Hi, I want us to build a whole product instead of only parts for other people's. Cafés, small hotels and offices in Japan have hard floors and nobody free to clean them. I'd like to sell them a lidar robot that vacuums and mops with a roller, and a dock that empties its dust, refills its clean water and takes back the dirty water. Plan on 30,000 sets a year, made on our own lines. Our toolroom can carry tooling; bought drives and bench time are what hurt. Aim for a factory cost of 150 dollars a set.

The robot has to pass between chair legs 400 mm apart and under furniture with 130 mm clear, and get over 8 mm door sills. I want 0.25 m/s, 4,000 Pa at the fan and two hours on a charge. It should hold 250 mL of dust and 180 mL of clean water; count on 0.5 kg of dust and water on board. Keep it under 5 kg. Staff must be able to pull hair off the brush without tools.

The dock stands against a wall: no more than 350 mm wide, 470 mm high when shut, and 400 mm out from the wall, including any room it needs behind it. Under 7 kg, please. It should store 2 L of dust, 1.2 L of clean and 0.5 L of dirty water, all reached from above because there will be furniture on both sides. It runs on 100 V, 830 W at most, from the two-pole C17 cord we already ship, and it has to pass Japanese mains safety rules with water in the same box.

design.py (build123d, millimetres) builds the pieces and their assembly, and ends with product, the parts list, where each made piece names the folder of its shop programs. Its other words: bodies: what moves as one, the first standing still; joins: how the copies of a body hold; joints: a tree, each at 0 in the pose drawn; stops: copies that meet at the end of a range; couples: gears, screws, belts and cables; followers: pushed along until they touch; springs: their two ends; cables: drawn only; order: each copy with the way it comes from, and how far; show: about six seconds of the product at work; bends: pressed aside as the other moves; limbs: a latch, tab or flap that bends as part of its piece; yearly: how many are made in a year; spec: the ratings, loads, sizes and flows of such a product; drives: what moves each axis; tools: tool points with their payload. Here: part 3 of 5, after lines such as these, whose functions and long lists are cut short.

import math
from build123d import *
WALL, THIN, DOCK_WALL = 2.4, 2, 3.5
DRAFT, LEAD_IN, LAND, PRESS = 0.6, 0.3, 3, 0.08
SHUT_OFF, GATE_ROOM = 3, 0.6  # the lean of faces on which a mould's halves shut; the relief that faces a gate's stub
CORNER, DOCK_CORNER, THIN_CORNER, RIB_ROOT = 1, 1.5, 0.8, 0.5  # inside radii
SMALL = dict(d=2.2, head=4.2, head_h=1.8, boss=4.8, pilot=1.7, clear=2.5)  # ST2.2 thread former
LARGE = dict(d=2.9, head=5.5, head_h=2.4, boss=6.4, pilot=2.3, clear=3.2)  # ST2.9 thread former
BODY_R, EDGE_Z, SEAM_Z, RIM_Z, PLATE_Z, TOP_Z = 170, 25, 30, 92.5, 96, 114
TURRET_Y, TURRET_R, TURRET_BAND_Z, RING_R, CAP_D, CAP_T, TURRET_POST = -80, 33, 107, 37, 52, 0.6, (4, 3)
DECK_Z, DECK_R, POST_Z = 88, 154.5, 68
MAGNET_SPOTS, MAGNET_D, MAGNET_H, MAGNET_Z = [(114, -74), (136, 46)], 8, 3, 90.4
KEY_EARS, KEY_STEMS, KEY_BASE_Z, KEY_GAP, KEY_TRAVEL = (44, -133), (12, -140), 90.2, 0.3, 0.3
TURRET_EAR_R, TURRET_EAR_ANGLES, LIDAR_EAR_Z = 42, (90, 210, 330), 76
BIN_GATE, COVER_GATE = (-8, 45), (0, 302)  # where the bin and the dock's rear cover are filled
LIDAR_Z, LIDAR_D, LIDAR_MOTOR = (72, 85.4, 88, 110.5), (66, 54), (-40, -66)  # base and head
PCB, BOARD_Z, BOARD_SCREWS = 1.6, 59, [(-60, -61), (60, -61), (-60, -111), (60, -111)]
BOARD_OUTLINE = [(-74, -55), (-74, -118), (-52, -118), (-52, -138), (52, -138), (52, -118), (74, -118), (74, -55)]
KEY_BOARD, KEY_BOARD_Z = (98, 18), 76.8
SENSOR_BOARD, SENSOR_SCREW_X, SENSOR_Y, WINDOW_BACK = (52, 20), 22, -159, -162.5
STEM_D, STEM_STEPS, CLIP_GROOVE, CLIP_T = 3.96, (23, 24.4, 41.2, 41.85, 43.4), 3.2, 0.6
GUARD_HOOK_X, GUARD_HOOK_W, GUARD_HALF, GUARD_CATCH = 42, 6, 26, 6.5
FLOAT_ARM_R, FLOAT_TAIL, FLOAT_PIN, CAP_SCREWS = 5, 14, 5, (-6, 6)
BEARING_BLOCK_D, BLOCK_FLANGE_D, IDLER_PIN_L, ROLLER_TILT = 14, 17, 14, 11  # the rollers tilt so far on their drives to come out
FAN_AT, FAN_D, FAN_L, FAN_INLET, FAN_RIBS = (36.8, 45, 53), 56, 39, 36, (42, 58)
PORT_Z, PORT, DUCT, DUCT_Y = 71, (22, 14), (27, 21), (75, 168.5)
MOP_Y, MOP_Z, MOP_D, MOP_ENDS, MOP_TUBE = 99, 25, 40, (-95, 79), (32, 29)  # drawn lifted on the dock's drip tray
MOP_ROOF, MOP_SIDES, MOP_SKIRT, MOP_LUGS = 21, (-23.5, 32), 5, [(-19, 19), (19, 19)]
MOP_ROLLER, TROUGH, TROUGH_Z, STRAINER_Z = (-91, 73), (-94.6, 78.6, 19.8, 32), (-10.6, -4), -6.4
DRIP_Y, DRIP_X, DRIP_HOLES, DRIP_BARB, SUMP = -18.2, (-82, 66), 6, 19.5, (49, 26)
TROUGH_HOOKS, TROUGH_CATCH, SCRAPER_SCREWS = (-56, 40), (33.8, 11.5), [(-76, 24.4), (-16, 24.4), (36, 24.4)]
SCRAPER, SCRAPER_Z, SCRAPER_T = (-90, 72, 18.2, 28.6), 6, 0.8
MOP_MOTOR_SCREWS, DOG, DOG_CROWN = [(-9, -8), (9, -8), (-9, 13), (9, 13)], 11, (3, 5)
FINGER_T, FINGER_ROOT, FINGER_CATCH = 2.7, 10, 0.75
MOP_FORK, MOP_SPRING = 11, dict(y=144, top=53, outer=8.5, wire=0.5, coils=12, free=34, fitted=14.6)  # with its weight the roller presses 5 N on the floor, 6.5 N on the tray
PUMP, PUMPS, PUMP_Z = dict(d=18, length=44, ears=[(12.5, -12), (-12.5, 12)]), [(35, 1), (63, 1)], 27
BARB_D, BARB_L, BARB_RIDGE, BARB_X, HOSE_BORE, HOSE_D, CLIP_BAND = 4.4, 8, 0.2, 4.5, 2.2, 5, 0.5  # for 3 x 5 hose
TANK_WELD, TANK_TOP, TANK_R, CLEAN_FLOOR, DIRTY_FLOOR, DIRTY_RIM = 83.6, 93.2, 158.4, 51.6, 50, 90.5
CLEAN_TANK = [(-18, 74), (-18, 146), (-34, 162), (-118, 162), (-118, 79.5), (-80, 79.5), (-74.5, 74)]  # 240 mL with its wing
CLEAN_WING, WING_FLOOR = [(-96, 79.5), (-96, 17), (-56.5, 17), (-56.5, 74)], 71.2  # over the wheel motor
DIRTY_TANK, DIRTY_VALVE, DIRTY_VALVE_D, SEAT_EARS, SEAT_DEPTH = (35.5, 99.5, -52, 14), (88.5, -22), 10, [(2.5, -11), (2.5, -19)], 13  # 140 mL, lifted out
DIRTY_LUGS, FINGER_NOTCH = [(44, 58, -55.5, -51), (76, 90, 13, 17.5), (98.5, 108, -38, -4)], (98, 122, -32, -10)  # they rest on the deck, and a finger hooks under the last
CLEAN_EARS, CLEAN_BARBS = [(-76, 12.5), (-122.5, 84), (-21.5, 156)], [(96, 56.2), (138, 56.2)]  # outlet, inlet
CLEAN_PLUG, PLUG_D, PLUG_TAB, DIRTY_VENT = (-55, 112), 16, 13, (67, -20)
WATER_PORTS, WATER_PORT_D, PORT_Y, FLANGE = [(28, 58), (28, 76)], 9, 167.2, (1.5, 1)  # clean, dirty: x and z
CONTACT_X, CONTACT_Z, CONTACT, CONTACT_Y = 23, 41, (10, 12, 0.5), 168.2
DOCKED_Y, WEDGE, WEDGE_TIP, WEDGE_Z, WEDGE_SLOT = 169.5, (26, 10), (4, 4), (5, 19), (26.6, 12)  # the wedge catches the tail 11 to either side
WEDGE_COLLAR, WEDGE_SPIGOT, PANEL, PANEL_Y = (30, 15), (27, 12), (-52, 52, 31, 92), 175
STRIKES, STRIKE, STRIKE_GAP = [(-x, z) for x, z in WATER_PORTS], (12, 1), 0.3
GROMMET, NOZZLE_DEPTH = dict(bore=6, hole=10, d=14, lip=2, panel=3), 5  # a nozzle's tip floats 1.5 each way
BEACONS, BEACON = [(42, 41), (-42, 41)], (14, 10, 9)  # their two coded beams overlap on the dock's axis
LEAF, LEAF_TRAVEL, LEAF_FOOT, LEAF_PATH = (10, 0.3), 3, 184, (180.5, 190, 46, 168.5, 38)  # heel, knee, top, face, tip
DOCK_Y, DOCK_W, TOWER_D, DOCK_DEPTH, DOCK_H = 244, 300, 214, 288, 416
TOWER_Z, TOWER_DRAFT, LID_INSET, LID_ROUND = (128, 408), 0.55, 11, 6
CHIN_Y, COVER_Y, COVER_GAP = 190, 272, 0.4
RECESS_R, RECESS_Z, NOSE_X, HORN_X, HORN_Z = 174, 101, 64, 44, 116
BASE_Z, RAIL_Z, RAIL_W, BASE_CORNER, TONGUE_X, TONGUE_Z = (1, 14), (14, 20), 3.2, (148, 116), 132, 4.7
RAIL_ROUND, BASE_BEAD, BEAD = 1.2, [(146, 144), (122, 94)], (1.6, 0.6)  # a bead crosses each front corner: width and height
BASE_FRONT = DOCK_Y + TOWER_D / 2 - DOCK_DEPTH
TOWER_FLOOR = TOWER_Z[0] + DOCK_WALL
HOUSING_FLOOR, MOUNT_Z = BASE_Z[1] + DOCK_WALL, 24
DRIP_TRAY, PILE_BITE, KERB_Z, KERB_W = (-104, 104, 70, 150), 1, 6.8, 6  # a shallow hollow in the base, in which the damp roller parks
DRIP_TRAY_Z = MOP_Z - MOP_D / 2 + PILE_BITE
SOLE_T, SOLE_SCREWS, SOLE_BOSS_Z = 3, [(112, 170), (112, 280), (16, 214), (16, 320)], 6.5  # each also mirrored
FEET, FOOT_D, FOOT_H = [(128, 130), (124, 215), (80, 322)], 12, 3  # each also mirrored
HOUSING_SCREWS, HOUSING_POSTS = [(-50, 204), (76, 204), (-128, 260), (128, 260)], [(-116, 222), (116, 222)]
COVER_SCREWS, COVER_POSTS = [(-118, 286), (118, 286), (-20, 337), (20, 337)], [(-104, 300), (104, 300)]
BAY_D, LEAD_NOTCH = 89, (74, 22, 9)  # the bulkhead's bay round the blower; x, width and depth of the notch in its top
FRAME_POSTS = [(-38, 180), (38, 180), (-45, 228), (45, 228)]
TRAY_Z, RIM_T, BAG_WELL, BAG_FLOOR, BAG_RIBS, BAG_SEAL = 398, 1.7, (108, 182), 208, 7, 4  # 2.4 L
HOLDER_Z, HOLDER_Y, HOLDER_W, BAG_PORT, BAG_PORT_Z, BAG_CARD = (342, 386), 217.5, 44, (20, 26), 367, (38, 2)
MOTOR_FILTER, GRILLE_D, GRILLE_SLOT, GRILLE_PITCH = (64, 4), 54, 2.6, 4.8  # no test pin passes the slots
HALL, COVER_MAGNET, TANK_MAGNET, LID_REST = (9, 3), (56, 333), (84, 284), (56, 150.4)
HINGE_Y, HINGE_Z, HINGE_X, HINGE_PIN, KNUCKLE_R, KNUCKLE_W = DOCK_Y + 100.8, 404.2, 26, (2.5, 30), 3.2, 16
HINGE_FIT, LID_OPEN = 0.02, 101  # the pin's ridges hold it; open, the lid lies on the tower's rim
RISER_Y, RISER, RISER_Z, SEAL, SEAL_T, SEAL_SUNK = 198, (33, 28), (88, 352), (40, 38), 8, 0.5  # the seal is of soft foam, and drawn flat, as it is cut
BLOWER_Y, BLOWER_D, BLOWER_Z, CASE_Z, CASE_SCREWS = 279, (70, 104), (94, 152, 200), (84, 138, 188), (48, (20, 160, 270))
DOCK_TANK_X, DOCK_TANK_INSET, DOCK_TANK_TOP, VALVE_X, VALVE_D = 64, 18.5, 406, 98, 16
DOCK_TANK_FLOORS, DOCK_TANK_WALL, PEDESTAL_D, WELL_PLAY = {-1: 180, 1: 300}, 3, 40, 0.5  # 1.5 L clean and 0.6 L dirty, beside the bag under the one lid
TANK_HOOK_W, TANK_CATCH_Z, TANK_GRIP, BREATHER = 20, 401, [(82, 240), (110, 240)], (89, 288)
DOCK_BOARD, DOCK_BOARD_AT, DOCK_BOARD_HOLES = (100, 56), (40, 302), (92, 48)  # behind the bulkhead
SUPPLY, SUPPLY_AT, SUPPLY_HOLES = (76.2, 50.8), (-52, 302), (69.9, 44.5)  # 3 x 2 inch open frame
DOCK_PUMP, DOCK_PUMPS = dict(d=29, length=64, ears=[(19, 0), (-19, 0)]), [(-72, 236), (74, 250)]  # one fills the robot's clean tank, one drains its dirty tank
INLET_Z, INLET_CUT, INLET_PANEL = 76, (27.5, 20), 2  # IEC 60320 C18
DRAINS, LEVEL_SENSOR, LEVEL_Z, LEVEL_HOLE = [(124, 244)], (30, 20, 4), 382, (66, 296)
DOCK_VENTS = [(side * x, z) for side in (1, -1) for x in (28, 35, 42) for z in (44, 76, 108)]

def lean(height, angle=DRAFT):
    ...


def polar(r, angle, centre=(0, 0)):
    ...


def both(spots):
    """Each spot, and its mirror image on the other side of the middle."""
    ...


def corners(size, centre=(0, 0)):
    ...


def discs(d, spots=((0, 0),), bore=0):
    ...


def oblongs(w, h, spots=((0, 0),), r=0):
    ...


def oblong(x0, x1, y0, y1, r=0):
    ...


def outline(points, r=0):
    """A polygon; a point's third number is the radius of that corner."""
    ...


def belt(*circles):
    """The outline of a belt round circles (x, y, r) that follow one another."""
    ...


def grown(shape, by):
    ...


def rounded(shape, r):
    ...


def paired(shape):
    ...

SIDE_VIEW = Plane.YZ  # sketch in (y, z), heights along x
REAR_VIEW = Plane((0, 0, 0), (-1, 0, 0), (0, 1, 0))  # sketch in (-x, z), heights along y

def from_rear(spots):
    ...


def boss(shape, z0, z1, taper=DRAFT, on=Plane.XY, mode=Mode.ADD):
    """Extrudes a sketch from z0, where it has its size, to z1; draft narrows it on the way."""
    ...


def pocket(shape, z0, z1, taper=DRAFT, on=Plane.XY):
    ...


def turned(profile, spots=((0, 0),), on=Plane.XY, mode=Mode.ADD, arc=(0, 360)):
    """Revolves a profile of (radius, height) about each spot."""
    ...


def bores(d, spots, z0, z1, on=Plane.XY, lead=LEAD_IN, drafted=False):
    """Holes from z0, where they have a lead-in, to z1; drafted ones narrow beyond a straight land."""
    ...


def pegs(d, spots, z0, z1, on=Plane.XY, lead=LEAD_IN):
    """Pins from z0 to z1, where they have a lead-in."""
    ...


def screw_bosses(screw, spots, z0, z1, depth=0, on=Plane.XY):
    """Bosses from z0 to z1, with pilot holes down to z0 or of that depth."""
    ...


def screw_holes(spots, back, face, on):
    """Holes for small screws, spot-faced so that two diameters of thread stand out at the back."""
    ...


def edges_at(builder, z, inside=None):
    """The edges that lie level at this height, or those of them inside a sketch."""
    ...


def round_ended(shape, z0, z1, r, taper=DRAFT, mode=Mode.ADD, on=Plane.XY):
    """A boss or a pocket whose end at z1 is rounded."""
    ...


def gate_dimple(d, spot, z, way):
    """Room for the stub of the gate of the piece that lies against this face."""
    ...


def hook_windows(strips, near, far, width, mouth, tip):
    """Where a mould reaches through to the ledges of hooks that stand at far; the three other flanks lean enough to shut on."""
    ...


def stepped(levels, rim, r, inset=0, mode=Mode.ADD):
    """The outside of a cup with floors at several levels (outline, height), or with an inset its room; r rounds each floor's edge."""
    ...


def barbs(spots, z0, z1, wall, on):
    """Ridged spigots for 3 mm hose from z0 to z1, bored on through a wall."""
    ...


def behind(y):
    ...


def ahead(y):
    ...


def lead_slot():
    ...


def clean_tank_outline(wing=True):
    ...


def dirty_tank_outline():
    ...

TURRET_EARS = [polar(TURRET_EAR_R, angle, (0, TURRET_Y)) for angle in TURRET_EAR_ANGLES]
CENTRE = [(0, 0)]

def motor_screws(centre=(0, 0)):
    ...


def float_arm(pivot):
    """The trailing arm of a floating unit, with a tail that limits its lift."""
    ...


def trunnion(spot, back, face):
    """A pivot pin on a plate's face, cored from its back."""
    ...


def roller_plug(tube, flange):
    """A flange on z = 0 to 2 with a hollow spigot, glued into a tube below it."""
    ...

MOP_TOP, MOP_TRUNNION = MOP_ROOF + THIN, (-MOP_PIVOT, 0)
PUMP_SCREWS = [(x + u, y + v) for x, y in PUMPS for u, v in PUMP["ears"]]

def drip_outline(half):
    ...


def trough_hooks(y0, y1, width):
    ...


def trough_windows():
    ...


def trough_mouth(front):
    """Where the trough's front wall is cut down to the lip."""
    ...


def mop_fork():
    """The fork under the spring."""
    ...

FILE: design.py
def make_mop_hood():
    (x0, x1), (y0, y1), edge, ledge = MOP_ENDS, MOP_SIDES, TROUGH_CATCH[0], TROUGH_CATCH[1] + 0.25
    with BuildPart() as hood:
        wall = lambda inset: outline([(y0 + inset, MOP_SKIRT), (y1 - inset, MOP_SKIRT), (y1 - inset - 0.2, MOP_TOP - inset, inset / 2), (y0 + inset + 0.2, MOP_TOP - inset, inset / 2)])
        boss(wall(0) - wall(THIN), x0, x1, 0, SIDE_VIEW)
        for end, way in ((x0, 1), (x1, -1)):
            boss(Sketch() + [belt((y, z, 2.5), (y, z + 1, 2.55)) for y, z in MOP_LUGS], end, end + way * 7, 0, SIDE_VIEW)
            bores(SMALL["pilot"], MOP_LUGS, end, end + way * 5.6, SIDE_VIEW)
        # drip channel, with a rebate for its cover
        boss(drip_outline(3.6), MOP_ROOF, MOP_ROOF - 4.6)
        pocket(drip_outline(2.6) + oblongs(6, 2 * GATE_ROOM, [(sum(DRIP_X) / 2, DRIP_Y + 2.6)]), MOP_TOP, MOP_TOP - 1.5)  # with a nick for the cover's gate
        pocket(drip_outline(1.6), MOP_TOP, MOP_ROOF - 3)
        pitch = (DRIP_X[1] - DRIP_X[0]) / (DRIP_HOLES - 1)
        bores(1.2, [(DRIP_X[0] + k * pitch, DRIP_Y) for k in range(DRIP_HOLES)], MOP_ROOF - 3, MOP_ROOF - 4.6, lead=0)
        # dip tube into the trough
        boss(discs(5.6, [SUMP]), MOP_ROOF, TROUGH_Z[0] + 2.6)
        barbs([SUMP], MOP_TOP, MOP_TOP + BARB_L, THIN, Plane.XY)
        pocket(discs(3.2, [SUMP]), TROUGH_Z[0] + 2.6, MOP_ROOF)
        screw_bosses(SMALL, SCRAPER_SCREWS, MOP_ROOF, SCRAPER_Z)
        screw_bosses(SMALL, PUMP_SCREWS, MOP_TOP, PUMP_Z, 5.3)
        # tongues on both sides of the trough's wall, and ledges for its hooks, with ramps that let go at a firm pull
        boss(trough_hooks(y1 - 3.1, y1 - 1.7, 6), MOP_ROOF, MOP_SKIRT - 2)
        boss(trough_hooks(edge - 1.55, edge - 0.3, GUARD_HOOK_W - 1), MOP_SKIRT, MOP_SKIRT - 2, 3)
        boss(trough_hooks(y1 - 1, edge, GUARD_HOOK_W + 2), MOP_SKIRT, ledge)
        for x in TROUGH_HOOKS:
            pocket(outline([(edge + 1, ledge - 1.8), (edge + 1, ledge + 0.5), (edge - 1.3, ledge + 0.5)]), x - GUARD_HOOK_W, x + GUARD_HOOK_W, 0, SIDE_VIEW)
        boss(mop_fork(), MOP_FORK, MOP_FORK + WALL)
    return hood.part


def make_drip_cover():
    with BuildPart() as cover:
        boss(drip_outline(2.5), MOP_TOP - 1.5, MOP_TOP)
        barbs([(DRIP_BARB, DRIP_Y)], MOP_TOP, MOP_TOP + BARB_L, 1.5, Plane.XY)
    return cover.part


def make_trough():
    shape, (floor, lip), (edge, catch) = oblong(*TROUGH, 3), TROUGH_Z, TROUGH_CATCH
    hook = outline([(edge - 0.5, MOP_SKIRT), (edge + 1.4, MOP_SKIRT), (edge + 1.25, catch + 2.4), (edge + 0.4, catch + 2.4), (edge - 0.5, catch + 0.4)])
    with BuildPart() as trough:  # it pulls off downward, with its strainer, to be rinsed
        round_ended(shape, MOP_SKIRT, floor, THIN_CORNER + 1.6)
        boss(trough_hooks(TROUGH[3] - 1, edge + 1.4, GUARD_HOOK_W + 4), MOP_SKIRT, MOP_SKIRT - THIN)
        round_ended(grown(shape, -1.6), MOP_SKIRT, floor + 1.6, THIN_CORNER, mode=Mode.SUBTRACT)
        pocket(trough_mouth(0), lip, MOP_SKIRT, -SHUT_OFF)  # the lip stays under the roller's equator
        boss(oblongs(1.2, 5, [(x, SUMP[1]) for x in (-88, -40, 8, 72)]), floor + 1.6, STRAINER_Z)
        for x in TROUGH_HOOKS:
            boss(hook, x - GUARD_HOOK_W / 2, x + GUARD_HOOK_W / 2, 0, SIDE_VIEW)
        add(trough_windows(), mode=Mode.SUBTRACT)
    return trough.part


def make_strainer():
    x0, x1 = TROUGH[:2]
    with BuildPart() as strainer:
        slots = oblongs(0.4, 6, [(x, SUMP[1]) for x in range(round(x0) + 6, round(x1) - 4, 3) if abs(x - SUMP[0]) > 4])
        boss(grown(oblong(*TROUGH, 3), -1.8) - slots - discs(5.3, [SUMP]), STRAINER_Z, STRAINER_Z + 1, 0)
    return strainer.part


def make_scraper():
    with BuildPart() as scraper:
        extrude(oblong(*SCRAPER, 1) - discs(SMALL["clear"], SCRAPER_SCREWS) - belt((*SUMP, 3.2), (SUMP[0], SUMP[1] + 6, 3.2)), SCRAPER_T)
    return scraper.part


def mop_end(x0, x1):
    boss(oblong(*MOP_SIDES, -11, MOP_TOP, 1.5) + float_arm(MOP_TRUNNION), x0, x1, 0, SIDE_VIEW)
    trunnion(MOP_TRUNNION, x0, x1)


def make_mop_idler_end():
    x, r = MOP_ENDS[0], BEARING_BLOCK_D / 2 + 0.05
    mouth = paired(outline([(0, 0), (r - FINGER_CATCH, 0), (r - FINGER_CATCH, -4.5), (r + 1, -12), (0, -12)]))
    slits = paired(belt((r + FINGER_T + 0.8, -12, 0.8), (r + FINGER_T + 0.8, FINGER_ROOT, 0.8)))
    with BuildPart() as end:
        mop_end(x - WALL, x)
        screw_holes(MOP_LUGS, x, x - WALL, SIDE_VIEW)
        boss(discs(FLOAT_PIN, [MOP_TRUNNION], 2.4), x - WALL, x - WALL - 1.3, 3, SIDE_VIEW)  # thrust collar
        pocket(discs(2 * r) + mouth + slits, x, x - WALL, 0, SIDE_VIEW)  # two spring fingers hold the bearing block; the roller pulls out downward
    return end.part


def make_mop_drive_end():
    x = MOP_ENDS[1]
    with BuildPart() as end:
        mop_end(x, x + WALL)
        screw_holes(MOP_LUGS, x, x + WALL, SIDE_VIEW)
        bores(3.3, MOP_MOTOR_SCREWS, x, x + WALL, SIDE_VIEW, lead=0)
        bores(10.1, CENTRE, x + WALL, x, SIDE_VIEW)
    return end.part


def d_section(d):
    return discs(d) & oblong(-d, d / 2 - 0.5, -d, d)


def make_mop_dog():
    square = oblongs(DOG, DOG, r=1.4)
    with BuildPart() as dog:
        boss(square, *DOG_CROWN, 0)
        for crown, end in zip(DOG_CROWN, (0, 11)):
            boss(square, crown, end, ROLLER_TILT)
        pocket(d_section(6 - PRESS), 0, 11, 0)
        pocket(discs(6.4), 11, 7.5, 3)
    return dog.part


def make_mop_plug():
    with BuildPart() as plug:
        roller_plug(MOP_TUBE, 35)
        boss(oblongs(DOG + 4.4, DOG + 4.4, r=3), 0, -8)
        fillet(edges_at(plug, 0, discs(2 * DOG)), CORNER)
        round_ended(oblongs(DOG + 0.3, DOG + 0.3, r=1.3), THIN, -6.4, CORNER, mode=Mode.SUBTRACT)
    return plug.part


# The robot's water tanks

def tank_cup(levels, rim, wall=THIN, r=CORNER):
    stepped(levels, rim, r and r + wall)
    stepped(levels, rim, r, wall, Mode.SUBTRACT)


def barb_ribs():
    """Side view of the rib over each of the clean tank's barbs."""
    foot = BARB_D / 2 + 0.5
    head = foot + lean(TANK_WELD - CLEAN_BARBS[0][1], SHUT_OFF)
    return Sketch() + [outline([(y - foot, z), (y + foot, z), (y + head, TANK_WELD), (y - head, TANK_WELD)]) for y, z in CLEAN_BARBS]


def make_clean_tank():
    x, z = CLEAN_TANK[0][0], CLEAN_BARBS[0][1]
    with BuildPart() as tank:
        tank_cup([(clean_tank_outline(), WING_FLOOR), (clean_tank_outline(wing=False), CLEAN_FLOOR)], TANK_WELD)
        with BuildPart():  # a rib over each barb leans the other way, so that the mould can part along the barb
            boss(barb_ribs(), x - 1, x + 1, 0, SIDE_VIEW)
            pocket(oblong(x + 0.6, x + 3, 0, BODY_R), z, TANK_WELD, -DRAFT)
        barbs(CLEAN_BARBS, x - 1, x + BARB_L, THIN, SIDE_VIEW)
    return tank.part


def make_clean_tank_lid():
    weld, top, shape, (x, y) = TANK_WELD, TANK_TOP, clean_tank_outline(), CLEAN_PLUG
    dip = (x + PLUG_TAB + 6, y)
    seat = belt((x, y, PLUG_D / 2 + 3.5), (*dip, 7.5))
    with BuildPart() as lid:
        boss(shape, weld, top)
        for ear in CLEAN_EARS:
            boss(belt((*ear, 2.8), (x, y, 2.8)), weld, weld + THIN)
        round_ended(grown(shape, -3), weld, top - THIN, THIN_CORNER, mode=Mode.SUBTRACT)
        boss(grown(shape, -THIN - 0.1) - grown(shape, -3), weld, weld - 1.2, 0)
        # the plug's seat, with a dip for a fingertip under its tab
        boss(grown(seat, 1.5), top - THIN, top - 3.8)
        boss(discs(16, [dip]), top - 3.8, top - 6.8)
        pocket(seat, top, top - 1.8)
        pocket(discs(13, [dip]), top - 1.8, top - 5)
        bores(PLUG_D, [CLEAN_PLUG], top - 1.8, top - 3.8, lead=0)
        bores(SMALL["clear"], CLEAN_EARS, weld, weld + THIN, lead=0)
    return lid.part


def make_tank_plug():
    r = PLUG_D / 2
    with BuildPart() as plug:
        turned([(0.65, 1.6), (r + 3, 1.6, 0.5), (r + 3, 0), (r + 0.4, 0), (r + 0.4, -2.1), (r + 0.7, -2.6), (r - 0.6, -4), (r - 1.8, -4), (r - 2, 0), (0.65, 0)])  # with a bead under the seat, and a breather hole
        boss(belt((r - 2, 0, 5), (PLUG_TAB, 0, 4)), 0, 1.6)
    return plug.part


def make_dirty_tank():
    with BuildPart() as tank:
        tank_cup([(dirty_tank_outline(), DIRTY_FLOOR)], DIRTY_RIM)
        boss(Sketch() + [oblong(*lug, 1) for lug in DIRTY_LUGS], DIRTY_RIM, DECK_Z)
        bores(DIRTY_VALVE_D + 0.05, [DIRTY_VALVE], DIRTY_FLOOR + THIN, DIRTY_FLOOR)
    return tank.part


def make_dirty_tank_lid():
    shape, rear = dirty_tank_outline(), DIRTY_TANK[3]
    with BuildPart() as lid:  # a rubber bung with a tab, over the tank's whole top
        boss(shape + oblong(DIRTY_VENT[0] - 18, DIRTY_VENT[0], rear - 6, rear + 9, 4), DIRTY_RIM, DIRTY_RIM + THIN)
        boss(grown(shape, 0.4 - THIN), DIRTY_RIM, DIRTY_RIM - 4, 5)
        pocket(grown(shape, -1.8 - THIN), DIRTY_RIM - 4, DIRTY_RIM)
        bores(1.3, [DIRTY_VENT], DIRTY_RIM + THIN, DIRTY_RIM, lead=0)
    return lid.part


def make_strike():
    with BuildPart() as strike:
        extrude(discs(STRIKE[0]), STRIKE[1])
    return strike.part


def make_charge_contact():
    (width, _, t), top = CONTACT, CONTACT[1] / 2
    with BuildPart() as contact:
        boss(oblong(-width / 2, width / 2, -top, top - 1.15, 1), 0, t, 0, REAR_VIEW)
        tab = outline([(0, 0), (t, 0), (t, top - 0.15, 2 * t), (-7, top - 0.15), (-7, top - 0.15 - t), (0, top - 0.15 - t, t)])
        boss(tab, -3, 3, 0, SIDE_VIEW)
    return contact.part


# The dock

def stadium(z=TOWER_Z[1], inset=0):
    """The tower's section at height z."""
    with BuildSketch() as sketch:
        with Locations((0, DOCK_Y)):
            SlotCenterToCenter(DOCK_W - TOWER_D, 2 * tower_r(z) - 2 * inset)
    return sketch.sketch


def tower_r(z):
    return TOWER_D / 2 - lean(TOWER_Z[1] - z, TOWER_DRAFT)


def columns(spots, foot, top, d, screw_wall=DOCK_WALL):
    """Hollow columns, through which screws are driven from below."""
    boss(discs(d, spots), top, foot + 1, -DRAFT)
    pocket(discs(d - 4.4, spots), top - screw_wall, foot, -DRAFT)
    bores(LARGE["clear"], spots, top - screw_wall, top, lead=0)


def floor_bosses(spots, under):
    """Bosses on a floor, for screws that come through it from below."""
    boss(discs(LARGE["boss"], spots), under + 9, under + 1, -DRAFT)
    bores(LARGE["pilot"], spots, under, under + 7.4)


def deck_z(y):
    return min(BASE_Z[1], TONGUE_Z + (BASE_Z[1] - TONGUE_Z) * (y - BASE_FRONT) / (CHIN_Y - BASE_FRONT))


def base_outline():
    centre, (x, y) = ((DOCK_W - TOWER_D) / 2, DOCK_Y), BASE_CORNER
    tangent = math.degrees(math.atan2(y - centre[1], x - centre[0]) + math.acos(TOWER_D / 2 / math.dist(centre, BASE_CORNER)))
    side = [(TONGUE_X, BASE_FRONT, 10), (x, y, 30), polar(TOWER_D / 2, tangent, centre)]
    return outline(side + both(side)[:2:-1]) + stadium()


def under_deck(drop=0):
    """All that lies under the base's deck, as a side view."""
    return outline([(0, -10), (0, deck_z(0) - drop), (CHIN_Y, BASE_Z[1] - drop), (2 * DOCK_Y, BASE_Z[1] - drop), (2 * DOCK_Y, -10)])


def sole_outline(inset=0):
    return grown(base_outline(), -RAIL_W - inset) & behind(DRIP_TRAY[3] + WALL + inset)


def make_dock_base():
    (under, deck), tray, corner = BASE_Z, oblong(*DRIP_TRAY, 8), BASE_CORNER[1]
    ribs = oblongs(2, 2 * DOCK_Y, [(x, DOCK_Y) for x in (-96, -32, 32, 96)]) + oblongs(2 * DOCK_W, 2, [(0, y) for y in (186, 238, 304)])
    with BuildPart() as base:
        boss(base_outline(), under, deck)
        boss(under_deck(), -DOCK_W, DOCK_W, 0, SIDE_VIEW, Mode.INTERSECT)
        with BuildPart():
            boss(paired(belt(*[(*spot, BEAD[0] / 2) for spot in BASE_BEAD])), TONGUE_Z, deck)
            boss(under_deck(-BEAD[1]), -DOCK_W, DOCK_W, 0, SIDE_VIEW, Mode.INTERSECT)
        with BuildPart() as rails:  # low rails along the sides, which run on round the back
            boss(base_outline(), under, RAIL_Z[1])
            pocket(grown(base_outline(), -RAIL_W - 0.3), under, RAIL_Z[1], -DRAFT)
            rail = [(corner - 12, under), (corner - 12, deck_z(corner - 12) - 0.5), (corner, RAIL_Z[0], 6), (DOCK_Y, RAIL_Z[1]), (2 * DOCK_Y, RAIL_Z[1]), (2 * DOCK_Y, under)]
            boss(outline(rail), -DOCK_W, DOCK_W, 0, SIDE_VIEW, Mode.INTERSECT)
            crest = [edge for face in rails.faces() if face.normal_at().Z > 0.5 for edge in face.edges()]
            fillet([edge for edge in rails.edges() if crest.count(edge) == 1 and edge.center().Y > corner - 11.9], RAIL_ROUND)
        boss(grown(tray, KERB_W), TONGUE_Z - 0.5, KERB_Z, 55)  # the mop rolls over the kerb's ramp
        with BuildPart(mode=Mode.SUBTRACT):  # the hollow underside
            solid = oblong(DRIP_TRAY[0] - WALL, DRIP_TRAY[1] + WALL, 0, DRIP_TRAY[3] + WALL, 8 + WALL) + (ribs & behind(DRIP_TRAY[3]))
            boss((grown(base_outline(), -RAIL_W) & behind(DRIP_TRAY[2] + 12)) - solid, under, deck)
            boss(under_deck(DOCK_WALL), -DOCK_W, DOCK_W, 0, SIDE_VIEW, Mode.INTERSECT)
        pocket(sole_outline(-0.1), under, under + SOLE_T)
        screw_bosses(SMALL, both(SOLE_SCREWS), deck - 2.6, SOLE_BOSS_Z, 5.4)
        for x, y in both(FEET):
            turned([(FOOT_D / 2 - 2.5, FOOT_H), (FOOT_D / 2, FOOT_H), (FOOT_D / 2 + 0.1, deck_z(y) - 2), (FOOT_D / 2 - 2.6, deck_z(y) - 2)], [(x, y)])
        pocket(tray, DRIP_TRAY_Z, deck, -3)
        round_ended(tray, under, DRIP_TRAY_Z - DOCK_WALL, CORNER, 3, Mode.SUBTRACT)
        bores(LARGE["clear"], HOUSING_SCREWS + COVER_SCREWS, deck - DOCK_WALL, deck, lead=0)
        pocket(discs(5, both(DRAINS)), deck - DOCK_WALL, deck, -3)
        gate_dimple(9, COVER_GATE, deck, -1)
    return base.part


def make_sole_plate():
    under, spots = BASE_Z[0], both(SOLE_SCREWS)
    with BuildPart() as sole:
        boss(sole_outline(0.2) - discs(FOOT_D + 0.6, both(FEET)), under + SOLE_T, under)
        boss(discs(10, spots), under + SOLE_T, SOLE_BOSS_Z)
        pocket(discs(5.6, spots), under, SOLE_BOSS_Z - THIN)
        bores(SMALL["clear"], spots, SOLE_BOSS_Z - THIN, SOLE_BOSS_Z, lead=0)
        pocket(discs(5, both(DRAINS)), under, under + SOLE_T, -3)
    return sole.part


def chin_section(z, inset):
    """The front half of the lower housing at height z: its face leans back from the tower to the chin."""
    share = (TOWER_Z[0] - z) / (TOWER_Z[0] - BASE_Z[1])
    half, r = (DOCK_W - TOWER_D) / 2 + tower_r(z) - inset, tower_r(TOWER_Z[0]) * (1 - share) + (DOCK_Y - CHIN_Y) * share - inset * 1.1
    with BuildSketch(Plane.XY.offset(z)) as sketch:
        with BuildLine():
            RadiusArc((-half, DOCK_Y), (r - half, DOCK_Y - r), -r)
            Line((r - half, DOCK_Y - r), (half - r, DOCK_Y - r))
            RadiusArc((half - r, DOCK_Y - r), (half, DOCK_Y), -r)
            Line((half, DOCK_Y), (-half, DOCK_Y))
        make_face()
    return sketch.sketch


def recess(inset=0):
    """Profile of the hollow for the robot's tail, about the robot's centre."""
    return [(0, 0), (RECESS_R + inset + lean(RECESS_Z), 0), (RECESS_R + inset - lean(inset), RECESS_Z + inset), (0, RECESS_Z + inset)]


def cover_seam(way):
    """Side view of all that lies behind (1) or ahead of (-1) the seam of the rear cover."""
    return outline([(COVER_Y - lean(TOWER_Z[0]), 0), (COVER_Y + lean(10), TOWER_Z[0] + 10), (COVER_Y + way * DOCK_Y, TOWER_Z[0] + 10), (COVER_Y + way * DOCK_Y, 0)])


def dry_bay(inset=0):
    """Takes away what lies behind the bulkhead, which parts the pumps and hoses from all that is live."""
    pocket(Pos(-inset, 0) * cover_seam(1), -DOCK_W, DOCK_W, 0, SIDE_VIEW)
    pocket(discs(BAY_D + 2 * inset, [(0, BLOWER_Y)]), TOWER_Z[0], 0, -DRAFT)


def housing_body(inset=0):
    foot, top, flat = BASE_Z[1] + inset, TOWER_Z[0], NOSE_X + 2 + inset
    with BuildPart() as body:
        boss(stadium(top, inset), top, foot, TOWER_DRAFT)
        pocket(ahead(DOCK_Y), 0, top, 0)
        loft([chin_section(z, inset) for z in (foot, top)], ruled=True)
        boss(oblong(inset - NOSE_X, NOSE_X - inset, 158, CHIN_Y + 14), RECESS_Z, foot)
        turned(recess(inset), mode=Mode.SUBTRACT)
        pocket(oblong(-flat, flat, 0, RECESS_R + 0.1 + inset), RECESS_Z + inset, 0, -DRAFT)
        pocket(oblongs(12 + 2 * inset, 72 + 2 * inset, both([(HORN_X, 130)])), RECESS_Z, HORN_Z + inset, 16)
        dry_bay(inset)
        if inset:  # the room's corners along its floor and up the bulkhead
            bulkhead = body.edges().filter_by(lambda edge: edge.center().Y > DOCK_Y + 1 and abs((edge @ 1 - edge @ 0).Z) > 1)
            fillet(edges_at(body, foot) + bulkhead, DOCK_CORNER)
    return body.part


def front_ports():
    """What the front slide cuts through the housing, as a rear view."""
    leaves = oblongs(LEAF[0] + 2, 15, both([(CONTACT_X, CONTACT_Z - 0.6)]), 1)
    holes = discs(28.1, [(0, PORT_Z)]) + discs(GROMMET["hole"], from_rear(WATER_PORTS)) + oblongs(WEDGE_SPIGOT[0] + 0.1, WEDGE_SPIGOT[1] + 0.1, [(0, CONTACT_Z)], 2)
    return holes + leaves + oblongs(BEACON[0] + 0.1, BEACON[1] + 0.1, BEACONS, 2)


def lead_notch():
    x, width, _ = LEAD_NOTCH
    return oblongs(width, 4 * DOCK_WALL, [(x, COVER_Y)])


HOLDING_Y = PORT_Y + STRIKE[1] + STRIKE_GAP


def dock_pump_screws():
    return [(x + u, y + v) for x, y in DOCK_PUMPS for u, v in DOCK_PUMP["ears"]]


def make_lower_housing():
    with BuildPart() as housing:
        add(housing_body())
        add(housing_body(DOCK_WALL), mode=Mode.SUBTRACT)
        pocket(lead_notch(), TOWER_Z[0], TOWER_Z[0] - LEAD_NOTCH[2], 3)
        # the panel that faces the robot's tail, with the magnets' bosses
        pocket(oblong(*PANEL, 3), PANEL_Y, RECESS_R - 2, -3, REAR_VIEW)
        pocket(oblongs(*SEAL, [(0, PORT_Z)], 10), PANEL_Y + SEAL_SUNK, PANEL_Y, -3, REAR_VIEW)
        boss(discs(MAGNET_D + 4, from_rear(STRIKES)), PANEL_Y, HOLDING_Y, DRAFT, REAR_VIEW)
        bores(MAGNET_D + 0.1, from_rear(STRIKES), HOLDING_Y, HOLDING_Y + MAGNET_H, REAR_VIEW)
        pocket(discs(MAGNET_D - 2, from_rear(STRIKES)), HOLDING_Y, PANEL_Y, DRAFT, REAR_VIEW)
        pocket(front_ports(), RECESS_R + DOCK_WALL + 2, RECESS_R - 2, 0, REAR_VIEW)
        columns(HOUSING_POSTS, BASE_Z[1], TOWER_Z[0], 13)
        floor_bosses(HOUSING_SCREWS, BASE_Z[1])
        screw_bosses(SMALL, dock_pump_screws() + both([(CONTACT_X, LEAF_FOOT)]), HOUSING_FLOOR, MOUNT_Z, 7.2)
        pocket(discs(5, both(DRAINS)), BASE_Z[1], HOUSING_FLOOR, -3)
    return housing.part


def rear_y():
    return DOCK_Y + tower_r(INLET_Z)


INLET_Y = rear_y() - DOCK_WALL + INLET_PANEL


def make_rear_cover():
    foot, top = BASE_Z[1], TOWER_Z[0]
    with BuildPart() as cover:
        boss(stadium(top), top, foot, TOWER_DRAFT)
        round_ended(stadium(top, DOCK_WALL), top, HOUSING_FLOOR, DOCK_CORNER, TOWER_DRAFT, Mode.SUBTRACT)
        pocket(Pos(COVER_GAP, 0) * cover_seam(-1), -DOCK_W, DOCK_W, 0, SIDE_VIEW)
        boss(discs(BAY_D + 1.4, [(0, BLOWER_Y)]), HOUSING_FLOOR, foot)  # the floor of the bulkhead's bay
        pocket(oblongs(3, 24, DOCK_VENTS, 1.4) + oblongs(*INLET_CUT, [(0, INLET_Z)], 1), rear_y() - 6, rear_y() + 2, -DRAFT, REAR_VIEW)
        pocket(oblongs(INLET_CUT[0] + 4.5, INLET_CUT[1] + 5, [(0, INLET_Z)], 2.5), INLET_Y, rear_y() + 2, -3, REAR_VIEW)
        columns(COVER_POSTS, foot, top, 13)
        floor_bosses(COVER_SCREWS, foot)
        screw_bosses(LARGE, corners(SUPPLY_HOLES, SUPPLY_AT), HOUSING_FLOOR, MOUNT_Z, 8.6)
        screw_bosses(SMALL, corners(DOCK_BOARD_HOLES, DOCK_BOARD_AT), HOUSING_FLOOR, MOUNT_Z, 7.2)
    return cover.part


CASE_SPOTS = [polar(CASE_SCREWS[0], angle, (0, BLOWER_Y)) for angle in CASE_SCREWS[1]]
SHELF_Z = HINGE_Z - KNUCKLE_R - 0.05
CASE_WAIST, CASE_D = BLOWER_D[0] + 14, BLOWER_D[1] + 12

def make_tower():
    foot, top = TOWER_Z
    with BuildPart() as tower:
        boss(stadium(), top, foot, TOWER_DRAFT)
        fillet(tower.edges().group_by(Axis.Z)[-1] + tower.edges().group_by(Axis.Z)[0], 0.8)
        round_ended(stadium(inset=DOCK_WALL), top, TOWER_FLOOR, DOCK_CORNER, TOWER_DRAFT, Mode.SUBTRACT)
        pocket(stadium(inset=DOCK_WALL - 0.9), top, SHELF_Z - WALL - 0.2)
        pocket(stadium(inset=1.6), top, top - RIM_T)
        # pedestals of the tanks' valve seats; the hoses drop through them
        for side, floor in DOCK_TANK_FLOORS.items():
            spot = [(side * VALVE_X, DOCK_Y)]
            boss(discs(PEDESTAL_D, spot), floor - 1.5, foot + 1, -DRAFT)
            pocket(discs(PEDESTAL_D - 2 * DOCK_TANK_WALL, spot), floor - 1.5 - DOCK_WALL, foot, -DRAFT)
            fillet(edges_at(tower, floor - 1.5 - DOCK_WALL), DOCK_CORNER)
            bores(VALVE_D + 5.15, spot, floor - 1.5, floor - 1.5 - DOCK_WALL)
        columns(FRAME_POSTS, foot, BAG_FLOOR - DOCK_WALL, 12)
        fillet(edges_at(tower, TOWER_FLOOR).filter_by(lambda edge: edge.is_closed), DOCK_CORNER)
        floor_bosses(HOUSING_POSTS + COVER_POSTS, foot)
        screw_bosses(LARGE, CASE_SPOTS, TOWER_FLOOR, CASE_Z[1], 7.6)
        # holes for blower, riser and leads have collars: spilt water leaves by the drains, ahead of the bulkhead
        holes = lambda by: discs(CASE_WAIST + 1.2 + by, [(0, BLOWER_Y)]) + discs(RISER[0] + 0.6 + by, [(0, RISER_Y)]) + discs(7 + by, [polar(CASE_SCREWS[0], 90, (0, BLOWER_Y)), LEVEL_HOLE])
        boss(holes(4.6), TOWER_FLOOR, TOWER_FLOOR + 4)
        pocket(holes(0), TOWER_FLOOR + 4, foot, -1)
        pocket(discs(5, both(DRAINS)), TOWER_FLOOR, foot, -3)
    return tower.part


def dock_tank_outline(side):
    return rounded(stadium(inset=DOCK_TANK_INSET) & oblong(side * DOCK_TANK_X, side * DOCK_W, 0, 2 * DOCK_Y), 10)


def tank_well_outline(side):
    return grown(dock_tank_outline(side), WELL_PLAY + DOCK_WALL)


def make_tank_well(side):
    floor = DOCK_TANK_FLOORS[side] - WELL_PLAY
    with BuildPart() as tank_well:
        tank_cup([(tank_well_outline(side), floor - DOCK_WALL)], TRAY_Z - DOCK_WALL, DOCK_WALL)
        pocket(discs(PEDESTAL_D + 1, [(side * VALVE_X, DOCK_Y)]), floor, floor - DOCK_WALL, -3)
    return tank_well.part


def bag_well(inset=0):
    return oblongs(BAG_WELL[0] - 2 * inset, BAG_WELL[1] - 2 * inset, [(0, DOCK_Y)], 14 - inset)


def hinge_notches(rear):
    return paired(oblong(HINGE_X - KNUCKLE_W / 2 - 0.3, HINGE_X + KNUCKLE_W / 2 + 0.3, HINGE_Y - 5, rear))


def grille():
    """Slots over the blower's inlet."""
    count, r = round(GRILLE_D / GRILLE_PITCH) // 2, GRILLE_D / 2
    places = [k * GRILLE_PITCH for k in range(-count, count + 1)]
    return Sketch() + [oblongs(GRILLE_SLOT, 2 * math.sqrt(r ** 2 - x ** 2), [(x, BLOWER_Y)], 1) for x in places]


def make_frame():
    top, rim, under, opening = TOWER_Z[1], TOWER_Z[1] - RIM_T, BAG_FLOOR - DOCK_WALL, LID_INSET - 1
    with BuildPart() as frame:
        boss(stadium(inset=1.7), rim, top)
        boss(stadium(inset=opening - WALL), rim, TRAY_Z - DOCK_WALL)
        pocket(stadium(inset=opening), top - 1.1, TRAY_Z)
        pocket(stadium(inset=opening), top - 1.1, top, -45)
        boss(bag_well(), TRAY_Z, under)
        fillet(edges_at(frame, TRAY_Z - DOCK_WALL, bag_well(-1)), DOCK_CORNER)
        round_ended(bag_well(DOCK_WALL), TRAY_Z, BAG_FLOOR, DOCK_CORNER, mode=Mode.SUBTRACT)
        for side in (1, -1):  # openings for the tanks, and ridges that locate their wells
            boss(grown(tank_well_outline(side), 1.8) - grown(tank_well_outline(side), 0.15), TRAY_Z - DOCK_WALL, TRAY_Z - DOCK_WALL - 2)
            pocket(grown(dock_tank_outline(side), WELL_PLAY), TRAY_Z - DOCK_WALL, TRAY_Z, -3)
        # the well's floor: blower grille with the kerb that holds its filter, ribs under the bag, collar round the riser
        pocket(grille(), under, BAG_FLOOR, -1)
        boss(discs(MOTOR_FILTER[0] + 3, [(0, BLOWER_Y)], MOTOR_FILTER[0] - 1), BAG_FLOOR, BAG_FLOOR + MOTOR_FILTER[1])
        boss(oblongs(2, 150, both([(38, DOCK_Y)])) + discs(RISER[0] + 5, [(0, RISER_Y)]), BAG_FLOOR, BAG_FLOOR + BAG_RIBS)
        bores(RISER[0] + 0.2, [(0, RISER_Y)], BAG_FLOOR + BAG_RIBS, under)
        floor_bosses(FRAME_POSTS, under)
        # the lid's rests and hinges: seats over the pins, notches for the knuckles, and shelves under them
        boss(oblongs(WALL, 6, both([LID_REST])), TRAY_Z, HINGE_Z)
        with BuildPart():
            boss(oblongs(HINGE_PIN[1] - 1, 6.2, both([(HINGE_X, HINGE_Y)])), rim, HINGE_Z, 0)
            pocket(discs(HINGE_PIN[0] + 0.15, [(HINGE_Y, HINGE_Z)]), -DOCK_W, DOCK_W, 0, SIDE_VIEW)
        pocket(hinge_notches(2 * DOCK_Y), SHELF_Z, top, -SHUT_OFF)
        boss(hinge_notches(HINGE_Y + KNUCKLE_R) & behind(HINGE_Y - 3), SHELF_Z, SHELF_Z - WALL, 0)
    return frame.part


def make_dock_lid():
    edge = DOCK_Y + TOWER_D / 2 - LID_INSET
    with BuildPart() as lid:
        boss(stadium(inset=LID_INSET), HINGE_Z, DOCK_H)
        fillet(lid.edges().group_by(Axis.Z)[-1], LID_ROUND)
        with BuildPart(mode=Mode.SUBTRACT) as hollow:
            boss(stadium(inset=LID_INSET + DOCK_WALL), HINGE_Z, DOCK_H - DOCK_WALL)
            fillet(hollow.edges().group_by(Axis.Z)[-1], LID_ROUND - DOCK_WALL)
        for side in (1, -1):
            x = side * HINGE_X
            boss(belt((edge - 0.5, HINGE_Z, KNUCKLE_R), (HINGE_Y, HINGE_Z, KNUCKLE_R)), x - KNUCKLE_W / 2, x + KNUCKLE_W / 2, 0, SIDE_VIEW)
        bores(HINGE_PIN[0] - HINGE_FIT, [(HINGE_Y, HINGE_Z)], -DOCK_W, DOCK_W, SIDE_VIEW, lead=0)
    return lid.part


def bag_gasket_outline():
    return bag_well(DOCK_WALL - 0.3 * BAG_SEAL) - bag_well(DOCK_WALL + 0.7 * BAG_SEAL)


def make_bag_cover():
    spigot, top = DOCK_WALL + 0.7 * BAG_SEAL, TRAY_Z + DOCK_WALL  # the gasket round it is squeezed into the well
    with BuildPart() as cover:
        boss(bag_well(-2) + discs(MAGNET_D + 3, [COVER_MAGNET]), TRAY_Z, top)
        boss(bag_well(spigot) - bag_well(spigot + THIN), TRAY_Z, TRAY_Z - 6)
        boss(oblongs(WALL, 90, [(0, DOCK_Y)], 1), top, DOCK_H - 5)
        boss(discs(MAGNET_D + 2.8, [COVER_MAGNET]), top, top + 1)
        bores(MAGNET_D + 0.1, [COVER_MAGNET], TRAY_Z, TRAY_Z + MAGNET_H)
    return cover.part


CARD_VIEW = Plane((0, HOLDER_Y, HOLDER_Z[0]), (-1, 0, 0), (0, *polar(1, DRAFT)))  # on the holder's drafted face, from its foot


def bag_holder_bore():
    (foot, top), r = HOLDER_Z, RISER[0] / 2
    return [(0, foot), (r + 0.14, foot), (r + 0.03, RISER_Z[1]), (r - 1, RISER_Z[1]), (r - 1.35, top - WALL, CORNER), (0, top - WALL)]


def make_bag_holder():
    (foot, top), spot, half, (card, thick) = HOLDER_Z, [(0, RISER_Y)], HOLDER_W / 2, BAG_CARD
    groove = oblong(-card / 2 - 0.2, card / 2 + 0.2, HOLDER_Y - lean(WALL), HOLDER_Y + thick + 0.1) + oblong(3 - card / 2, card / 2 - 3, HOLDER_Y, HOLDER_Y + 8)
    with BuildPart() as holder:  # it turns the riser to the rear, and the bag's card slides down its tracks
        boss(discs(RISER[0] + 5, spot) + oblong(-BAG_PORT[0] / 2 - THIN, BAG_PORT[0] / 2 + THIN, RISER_Y, HOLDER_Y) + oblong(-half, half, HOLDER_Y - 2.8, HOLDER_Y + thick + 2.4), foot, top)
        pocket(groove, foot + WALL, top, -DRAFT)
        turned(bag_holder_bore(), spot, mode=Mode.SUBTRACT)
        pocket(oblongs(*BAG_PORT, [(0, BAG_PORT_Z)], 6), HOLDER_Y + 1, RISER_Y, DRAFT, REAR_VIEW)
    return holder.part


def make_elbow():
    r, spot, top = RISER[0] / 2, [(0, RISER_Y)], RISER_Z[0] + 10
    with BuildPart() as elbow:
        turned([(0, PORT_Z - 16), (r + 1.4, PORT_Z - 16, 2), (r + 2.3, PORT_Z), (r + 2, top), (0, top)], spot)
        pegs(28, [(0, PORT_Z)], RISER_Y, PANEL_Y + SEAL_SUNK, REAR_VIEW)
        turned([(0, PORT_Z - 13.5), (RISER[1] / 2 - 0.3, PORT_Z - 13.5), (RISER[1] / 2, RISER_Z[0]), (r + 0.03, RISER_Z[0]), (r + 0.14, top), (0, top)], spot, mode=Mode.SUBTRACT)
        pocket(discs(24, [(0, PORT_Z)]), PANEL_Y, RISER_Y, DRAFT, REAR_VIEW)
    return elbow.part


def make_blower_case():
    (foot, step, top), waist, r, inner, outer = CASE_Z, CASE_WAIST / 2, CASE_D / 2, DOCK_CORNER, DOCK_CORNER + 3
    with BuildPart() as case:
        turned([(0, foot), (waist - 0.55, foot, outer), (waist, step, inner), (r - 0.3, step, outer), (r + 0.4, top),
                (r - 2.6, top), (r - 3.3, step + 3, inner), (waist - 3, step + 3, outer), (waist - 3.55, foot + 3, inner), (0, foot + 3)])
        bores(6, CENTRE + [polar(ring, 360 * k / n) for ring, n in ((10, 6), (20, 12)) for k in range(n)], foot + 3, foot, lead=0)
        bores(LARGE["clear"], [polar(CASE_SCREWS[0], angle) for angle in CASE_SCREWS[1]], step + 3, step, lead=0)
        bores(6, [polar(CASE_SCREWS[0], 90)], step + 3, step, lead=0)  # the motor's leads
    return case.part


def make_blower_foot():
    floor, seat, r = CASE_Z[0] + 3, BLOWER_Z[0], BLOWER_D[0] / 2
    with BuildPart() as foot:
        turned([(r - 3, floor), (CASE_WAIST / 2 - 3.6, floor, DOCK_CORNER), (CASE_WAIST / 2 - 3.47, seat + 6), (r, seat + 6), (r, seat), (r - 7.5, seat), (r - 7.5, seat - 3), (r - 3, seat - 3)])
    return foot.part


def make_blower_ring():
    top, r, outer, lip = BLOWER_Z[2], BLOWER_D[1] / 2 - 1.1, CASE_D / 2 - 2.4, BAG_FLOOR - DOCK_WALL + 1.1  # stretched over the blower, squeezed by its case and the frame
    with BuildPart() as ring:
        turned([(r, CASE_Z[2] - 10), (outer - 1, CASE_Z[2] - 10), (outer, CASE_Z[2] - 8), (outer, top + 3, 2), (34, top + 3), (33, lip), (29, lip), (28, top), (r, top)])
    return ring.part


TANK_HOOKS = [(DOCK_TANK_X, -1), (DOCK_W / 2 - DOCK_TANK_INSET, 1)]  # x, way out


def tank_hooks(side, x0, x1, width):
    """Strips from x0 to x1 outside a dock tank's wall, one at each of its lid's hooks."""
    return Sketch() + [oblong(side * (x + way * x0), side * (x + way * x1), DOCK_Y - width / 2, DOCK_Y + width / 2) for x, way in TANK_HOOKS]


def tank_lid_windows():
    return hook_windows(lambda *strip: tank_hooks(1, *strip), 0.1, 1.25, TANK_HOOK_W + 0.3, DOCK_TANK_TOP + THIN, TANK_CATCH_Z)


def make_dock_tank(side):
    floor = DOCK_TANK_FLOORS[side]
    with BuildPart() as tank:
        tank_cup([(dock_tank_outline(side), floor)], DOCK_TANK_TOP, DOCK_TANK_WALL, 0)
        boss(tank_hooks(side, -2, 1.1, TANK_HOOK_W + 2), DOCK_TANK_TOP, TANK_CATCH_Z)
        bores(VALVE_D + 0.05, [(side * VALVE_X, DOCK_Y)], floor + DOCK_TANK_WALL, floor)
        if side > 0:  # a magnet tells the dock that the dirty tank is in
            boss(discs(MAGNET_D + 4, [TANK_MAGNET]), floor + 1, floor + MAGNET_H + THIN)
            bores(MAGNET_D - PRESS, [TANK_MAGNET], floor, floor + MAGNET_H)
    return tank.part


def make_dock_tank_lid():
    shape, under, top = dock_tank_outline(1), DOCK_TANK_TOP, DOCK_TANK_TOP + THIN
    with BuildPart() as lid:  # it unhooks, so that the tank is filled, emptied and wiped through its whole top
        boss(shape + tank_hooks(1, -2, 2.4, TANK_HOOK_W + 4), under, top)
        boss(grown(shape, -DOCK_TANK_WALL - 0.1) - grown(shape, -DOCK_TANK_WALL - 1.5), under, under - 3)
        boss(oblongs(22, 44, TANK_GRIP, 6), under, under - 20)  # finger wells, by which it is lifted
        pocket(oblongs(18, 40, TANK_GRIP, 4), top, top - 20)
        for x, way in TANK_HOOKS:
            hook = [(0.5, under), (2.4, under), (2.3, TANK_CATCH_Z - 2.4), (1.4, TANK_CATCH_Z - 2.4), (0.5, TANK_CATCH_Z - 0.5)]
            boss(outline(from_rear([(x + way * out, z) for out, z in hook])), DOCK_Y - TANK_HOOK_W / 2, DOCK_Y + TANK_HOOK_W / 2, 0, REAR_VIEW)
        add(tank_lid_windows(), mode=Mode.SUBTRACT)
        bores(2, [BREATHER], top, under, lead=0)
    return lid.part


NOZZLE_FLANGE = PANEL_Y - GROMMET["lip"] - PORT_Y
NOZZLE_FACE, NOZZLE_BARB = NOZZLE_FLANGE - 1.5, NOZZLE_FLANGE + 2 * GROMMET["lip"] + GROMMET["panel"] + 0.2


def make_nozzle():
    r, shank, face = BARB_D / 2, GROMMET["bore"] / 2 + 0.2, NOZZLE_FACE
    with BuildPart() as nozzle:  # about the port valve's seat; its flange takes the thrust to the grommet
        turned([(0, -NOZZLE_DEPTH), (r - 0.2, -NOZZLE_DEPTH), (r - 0.08, 0.8 - NOZZLE_DEPTH), (r, face), (5, face), (4.95, NOZZLE_FLANGE), (shank, NOZZLE_FLANGE), (shank - 0.08, NOZZLE_BARB), (0, NOZZLE_BARB)])
        barbs(CENTRE, NOZZLE_BARB, NOZZLE_BARB + BARB_L, NOZZLE_BARB - NOZZLE_FLANGE, Plane.XY)
        pocket(discs(HOSE_BORE), -NOZZLE_DEPTH, NOZZLE_FLANGE)
    return nozzle.part


def make_docking_pin():
    (shoulder, tip), back, wall = WEDGE_Z, DOCKED_Y - PANEL_Y, 1.7
    section = lambda size, z, inset=0, r=1.8: Pos(Z=z) * oblongs(size[0] - 2 * inset, size[1] - 2 * inset, r=r)
    with BuildPart() as pin:  # its wedge centres the tail before the nozzles enter, and its collar stops the robot at z = 0
        boss(oblongs(*WEDGE_COLLAR, r=3), back, 0)
        boss(oblongs(*WEDGE_SPIGOT, r=2), back, back - GROMMET["panel"], 0)
        loft([section(WEDGE, 0), section(WEDGE, shoulder, lean(shoulder)), section(WEDGE_TIP, tip)], ruled=True)
        pocket(grown(oblongs(*WEDGE_SPIGOT, r=2), -1.4), back - GROMMET["panel"], -THIN)
        loft([section(WEDGE, -THIN, wall, 0.6), section(WEDGE, shoulder - 0.5, wall + 0.1, 0.6), section(WEDGE_TIP, tip - 3, 1, 0.6)], ruled=True, mode=Mode.SUBTRACT)
    return pin.part


def make_leaf_contact():
    (width, t), (heel, knee, top, face, tip), r = LEAF, LEAF_PATH, 1
    with BuildPart() as leaf:
        boss(outline([(heel, MOUNT_Z), (knee, MOUNT_Z, r + t), (knee, top, r + t), (face, top, r + t), (face, tip), (face + t, tip), (face + t, top - t, r), (knee - t, top - t, r),
                      (knee - t, MOUNT_Z + t, r), (heel, MOUNT_Z + t)]), -width / 2, width / 2, 0, SIDE_VIEW)
        bores(SMALL["clear"], [(0, LEAF_FOOT)], MOUNT_Z, MOUNT_Z + t, lead=0)
        bores(SMALL["head"] + 0.8, [(0, LEAF_FOOT)], top - t, top, lead=0)  # for screw and driver
    return leaf.part


# Bare circuit boards, underside on z = 0

def make_main_board():
    with BuildPart() as board:
        extrude(outline(BOARD_OUTLINE, 2) - discs(SMALL["clear"], BOARD_SCREWS) - lead_slot(), PCB)
    return board.part


KEY_BOARD_Y = KEY_EARS[1] - 4


def make_key_board():
    with BuildPart() as board:
        extrude(oblongs(*KEY_BOARD, [(0, KEY_BOARD_Y)], 4) - discs(SMALL["clear"], both([KEY_EARS])), PCB)
    return board.part


def make_sensor_board():
    with BuildPart() as board:
        extrude(oblongs(*SENSOR_BOARD, r=2) - discs(SMALL["clear"], both([(SENSOR_SCREW_X, 0)])), PCB)
    return board.part


def make_dock_board():
    with BuildPart() as board:
        extrude(oblongs(*DOCK_BOARD, r=2) - discs(SMALL["clear"], corners(DOCK_BOARD_HOLES)), PCB)
    return board.part


# Standard parts

def make_screw(d, length, head, head_h, pointed=True):
    r = d / 2
    tip = [(0, -length), (0.2 * r, -length), (r, 0.8 * d - length)] if pointed else [(0, -length), (r - 0.2, -length), (r, 0.2 - length)]
    with BuildPart() as screw:
        turned([*tip, (r, 0), (head / 2, 0), (head / 2, 0.58 * head_h), (head / 3, head_h), (0, head_h)])
        pocket(oblongs(head / 2, head / 9) + oblongs(head / 9, head / 2), head_h, head_h / 2, 0)
    return screw.part


def make_tapping_screw(screw, length):
    return make_screw(screw["d"], length, screw["head"], screw["head_h"])


def make_pin(d, length):
    with BuildPart() as pin:
        extrude(discs(d), length)
        chamfer(pin.edges().filter_by(GeomType.CIRCLE), 0.2)
    return pin.part


def make_grooved_pin(d, length, grooves):
    with BuildPart() as pin:
        add(make_pin(d, length))
        pocket(Sketch() + [Rot(Z=120 * k) * outline([(d / 2 - 0.2, 0), (d / 2 + 0.1, -0.2), (d / 2 + 0.1, 0.2)]) for k in range(3)], *grooves, 0)
    return pin.part


def make_ring(bore, d, length):
    """A bush, washer, bearing ring, magnet, vent or the envelope of a coil spring."""
    with BuildPart() as ring:
        extrude(discs(d, bore=bore), length)
    return ring.part


def make_coil(spring):
    return make_ring(spring["outer"] - 2 * spring["wire"], spring["outer"], spring["fitted"])


def make_e_clip():
    with BuildPart() as clip:
        extrude(discs(7, bore=CLIP_GROOVE) - outline([(0.8, -1.35), (4, -2), (4, 2), (0.8, 1.35)]), CLIP_T)
    return clip.part


def make_foot():
    with BuildPart() as foot:
        boss(discs(FOOT_D), 0, -FOOT_H, 17)
    return foot.part


# Bought units

def make_can_motor(d, length, shaft, boss_d, encoder=0):
    """Its face lies on z = 0, with two M2.5 threads."""
    r = d / 2
    with BuildPart() as motor:
        turned([(0, -3), (shaft / 2 + 0.02, -3), (shaft / 2 + 0.02, 2), (boss_d / 2, 2), (boss_d / 2, 0), (r, 0, 0.9), (r, 5 - length), (r - 0.5, 5 - length), (r - 0.5, -length), (0, -length)])
        bores(2.5, motor_screws(), 0, -6, lead=0)
        if encoder:
            boss(discs(d - 2), -length, -length - PCB, 0)
            boss(discs(14) + oblongs(4, 15, [(9, 0)]), -length - PCB, -length - encoder, 0)  # magnet disc, and a six-pole socket
        else:
            boss(discs(boss_d), -length, -length - 2.5, 0)
            boss(oblongs(0.4, 2.8, both([(d / 3, 0)])), -length, -length - 4, 0)
    return motor.part


def make_motor_shaft(d, length):
    with BuildPart() as shaft:
        pegs(d, CENTRE, -2.9, length, lead=0.2)
    return shaft.part


def make_mop_motor():
    face = MOP_ENDS[1] + WALL
    with BuildPart() as motor:
        boss(oblong(-14, 14, -12, 28, 3), face, face + 20, 0, SIDE_VIEW)
        boss(discs(10), face, face - 2, 0, SIDE_VIEW)
        turned([(0, 28), (10, 28), (10, 55, 0.8), (3, 55), (3, 57), (0, 57)], [(face + 10.4, 0)])
        bores(6.04, CENTRE, face - 2, face + 12, SIDE_VIEW, lead=0)
        bores(3, MOP_MOTOR_SCREWS, face, face + 6, SIDE_VIEW, lead=0)
    return motor.part


def make_mop_motor_shaft():
    face = MOP_ENDS[1] + WALL
    with BuildPart() as shaft:
        boss(discs(6), face + 11.9, face - 3, 0, SIDE_VIEW)
        boss(d_section(6), face - 3, face - 14, 0, SIDE_VIEW)
    return shaft.part


TWIN_BARBS = both([(BARB_X, 0)])


def pump_axis(pump):
    return pump["d"] / 2 + 1.6


def make_pump(size):
    r, half, ears = size["d"] / 2, size["length"] / 2, size["ears"]
    with BuildPart() as pump:
        boss(oblongs(12, size["length"] - 12) + [belt((*ear, 2.6), (0, ear[1], 2.6)) for ear in ears], 0, THIN, 0)
        turned([(0, -half), (r, -half, 1), (r, 4), (r + 0.6, 4), (r + 0.6, half, 1.5), (0, half)], [(0, pump_axis(size))], REAR_VIEW)
        barbs(both([(BARB_X, pump_axis(size))]), half, half + BARB_L - 1, 6, REAR_VIEW)
        bores(SMALL["clear"], ears, 0, THIN, lead=0)
    return pump.part


def make_dock_pump():
    r, top, ears = DOCK_PUMP["d"] / 2, DOCK_PUMP["length"], DOCK_PUMP["ears"]
    with BuildPart() as pump:  # it stands on its foot, head up
        boss(belt(*[(*ear, 2.6) for ear in ears]), 0, THIN, 0)
        turned([(0, 0), (r, 0, 1), (r, top - 28), (r + 0.6, top - 28), (r + 0.6, top, 1.5), (0, top)])
        barbs(TWIN_BARBS, top, top + BARB_L, 6, Plane.XY)
        bores(SMALL["clear"], ears, 0, THIN, lead=0)
    return pump.part


def make_hose_clip():
    with BuildPart() as clip:  # from the barb's root; the wall of the hose under it is left out
        boss(discs(BARB_D + 2 * CLIP_BAND) + oblong(-CLIP_BAND - 0.4, CLIP_BAND + 0.4, 0, 5.4), 1, 4, 0)
        pocket(discs(BARB_D) + oblong(-0.4, 0.4, 0, 6), 1, 4, 0)
    return clip.part


def make_grommet():
    bore, hole, r, lip, panel = GROMMET["bore"] / 2, GROMMET["hole"] / 2 + 0.1, GROMMET["d"] / 2, GROMMET["lip"], GROMMET["panel"]
    with BuildPart() as grommet:  # the panel's face lies on z = 0
        turned([(bore, -lip), (r, -lip, 0.8), (r, 0), (hole, 0), (hole, panel), (hole + 0.8, panel), (hole - 0.4, panel + lip), (bore, panel + lip)])
    return grommet.part


def make_turbine(profile, inlet, chamber, vents):
    """The housing of a suction motor: air enters at z = 0, and leaves through passages at the far end."""
    (r, depth), length = chamber, max(point[1] for point in profile)
    with BuildPart() as housing:
        turned(profile)
        bores(inlet, CENTRE, 0, 2, lead=0)
        bores(2 * r, CENTRE, 2, depth, lead=0)
        bores(4.04, CENTRE, depth, depth + 10, lead=0)
        bores(7, [polar(vents, 45 * k) for k in range(8)], depth, length, lead=0)
    return housing.part


def make_impeller(inlet, chamber):
    r, depth = chamber[0] - 1, chamber[1] - 2
    with BuildPart() as impeller:
        turned([(0, 4), (3, 4), (7, depth - 1), (r, depth - 1), (r, depth), (2, depth), (2, depth + 11.9), (0, depth + 11.9)])
        boss(Sketch() + [Rot(Z=40 * k) * oblong(0.3 * inlet, 0.85 * r, 0.4 * r, 0.4 * r + 0.8) for k in range(9)], depth - 1, 3, 0)
    return impeller.part


FAN_CHAMBER, BLOWER_CHAMBER, BLOWER_INLET = (26, 13), (50, 16), 40


def make_fan():
    return make_turbine([(0, 0), (FAN_D / 2, 0, 1), (FAN_D / 2, FAN_L, 1), (0, FAN_L)], FAN_INLET, FAN_CHAMBER, 21)


def make_blower():
    (foot, step, top), (motor, casing) = BLOWER_Z, BLOWER_D
    return make_turbine([(0, 0), (casing / 2, 0), (casing / 2, top - step, 5), (motor / 2, top - step), (motor / 2, top - foot), (0, top - foot)], BLOWER_INLET, BLOWER_CHAMBER, 22)


def make_lidar():
    foot, top = LIDAR_Z[:2]
    with BuildPart() as lidar:
        boss(belt((0, TURRET_Y, LIDAR_D[0] / 2), (*LIDAR_MOTOR, 11)), foot, top, 0)
        boss(Sketch() + [belt((*ear, 3), (0, TURRET_Y, 3)) for ear in TURRET_EARS], LIDAR_EAR_Z - THIN, LIDAR_EAR_Z, 0)
        bores(SMALL["clear"], TURRET_EARS, LIDAR_EAR_Z - THIN, LIDAR_EAR_Z, lead=0)
        bores(30.06, [(0, TURRET_Y)], top, foot + 3, lead=0)
    return lidar.part
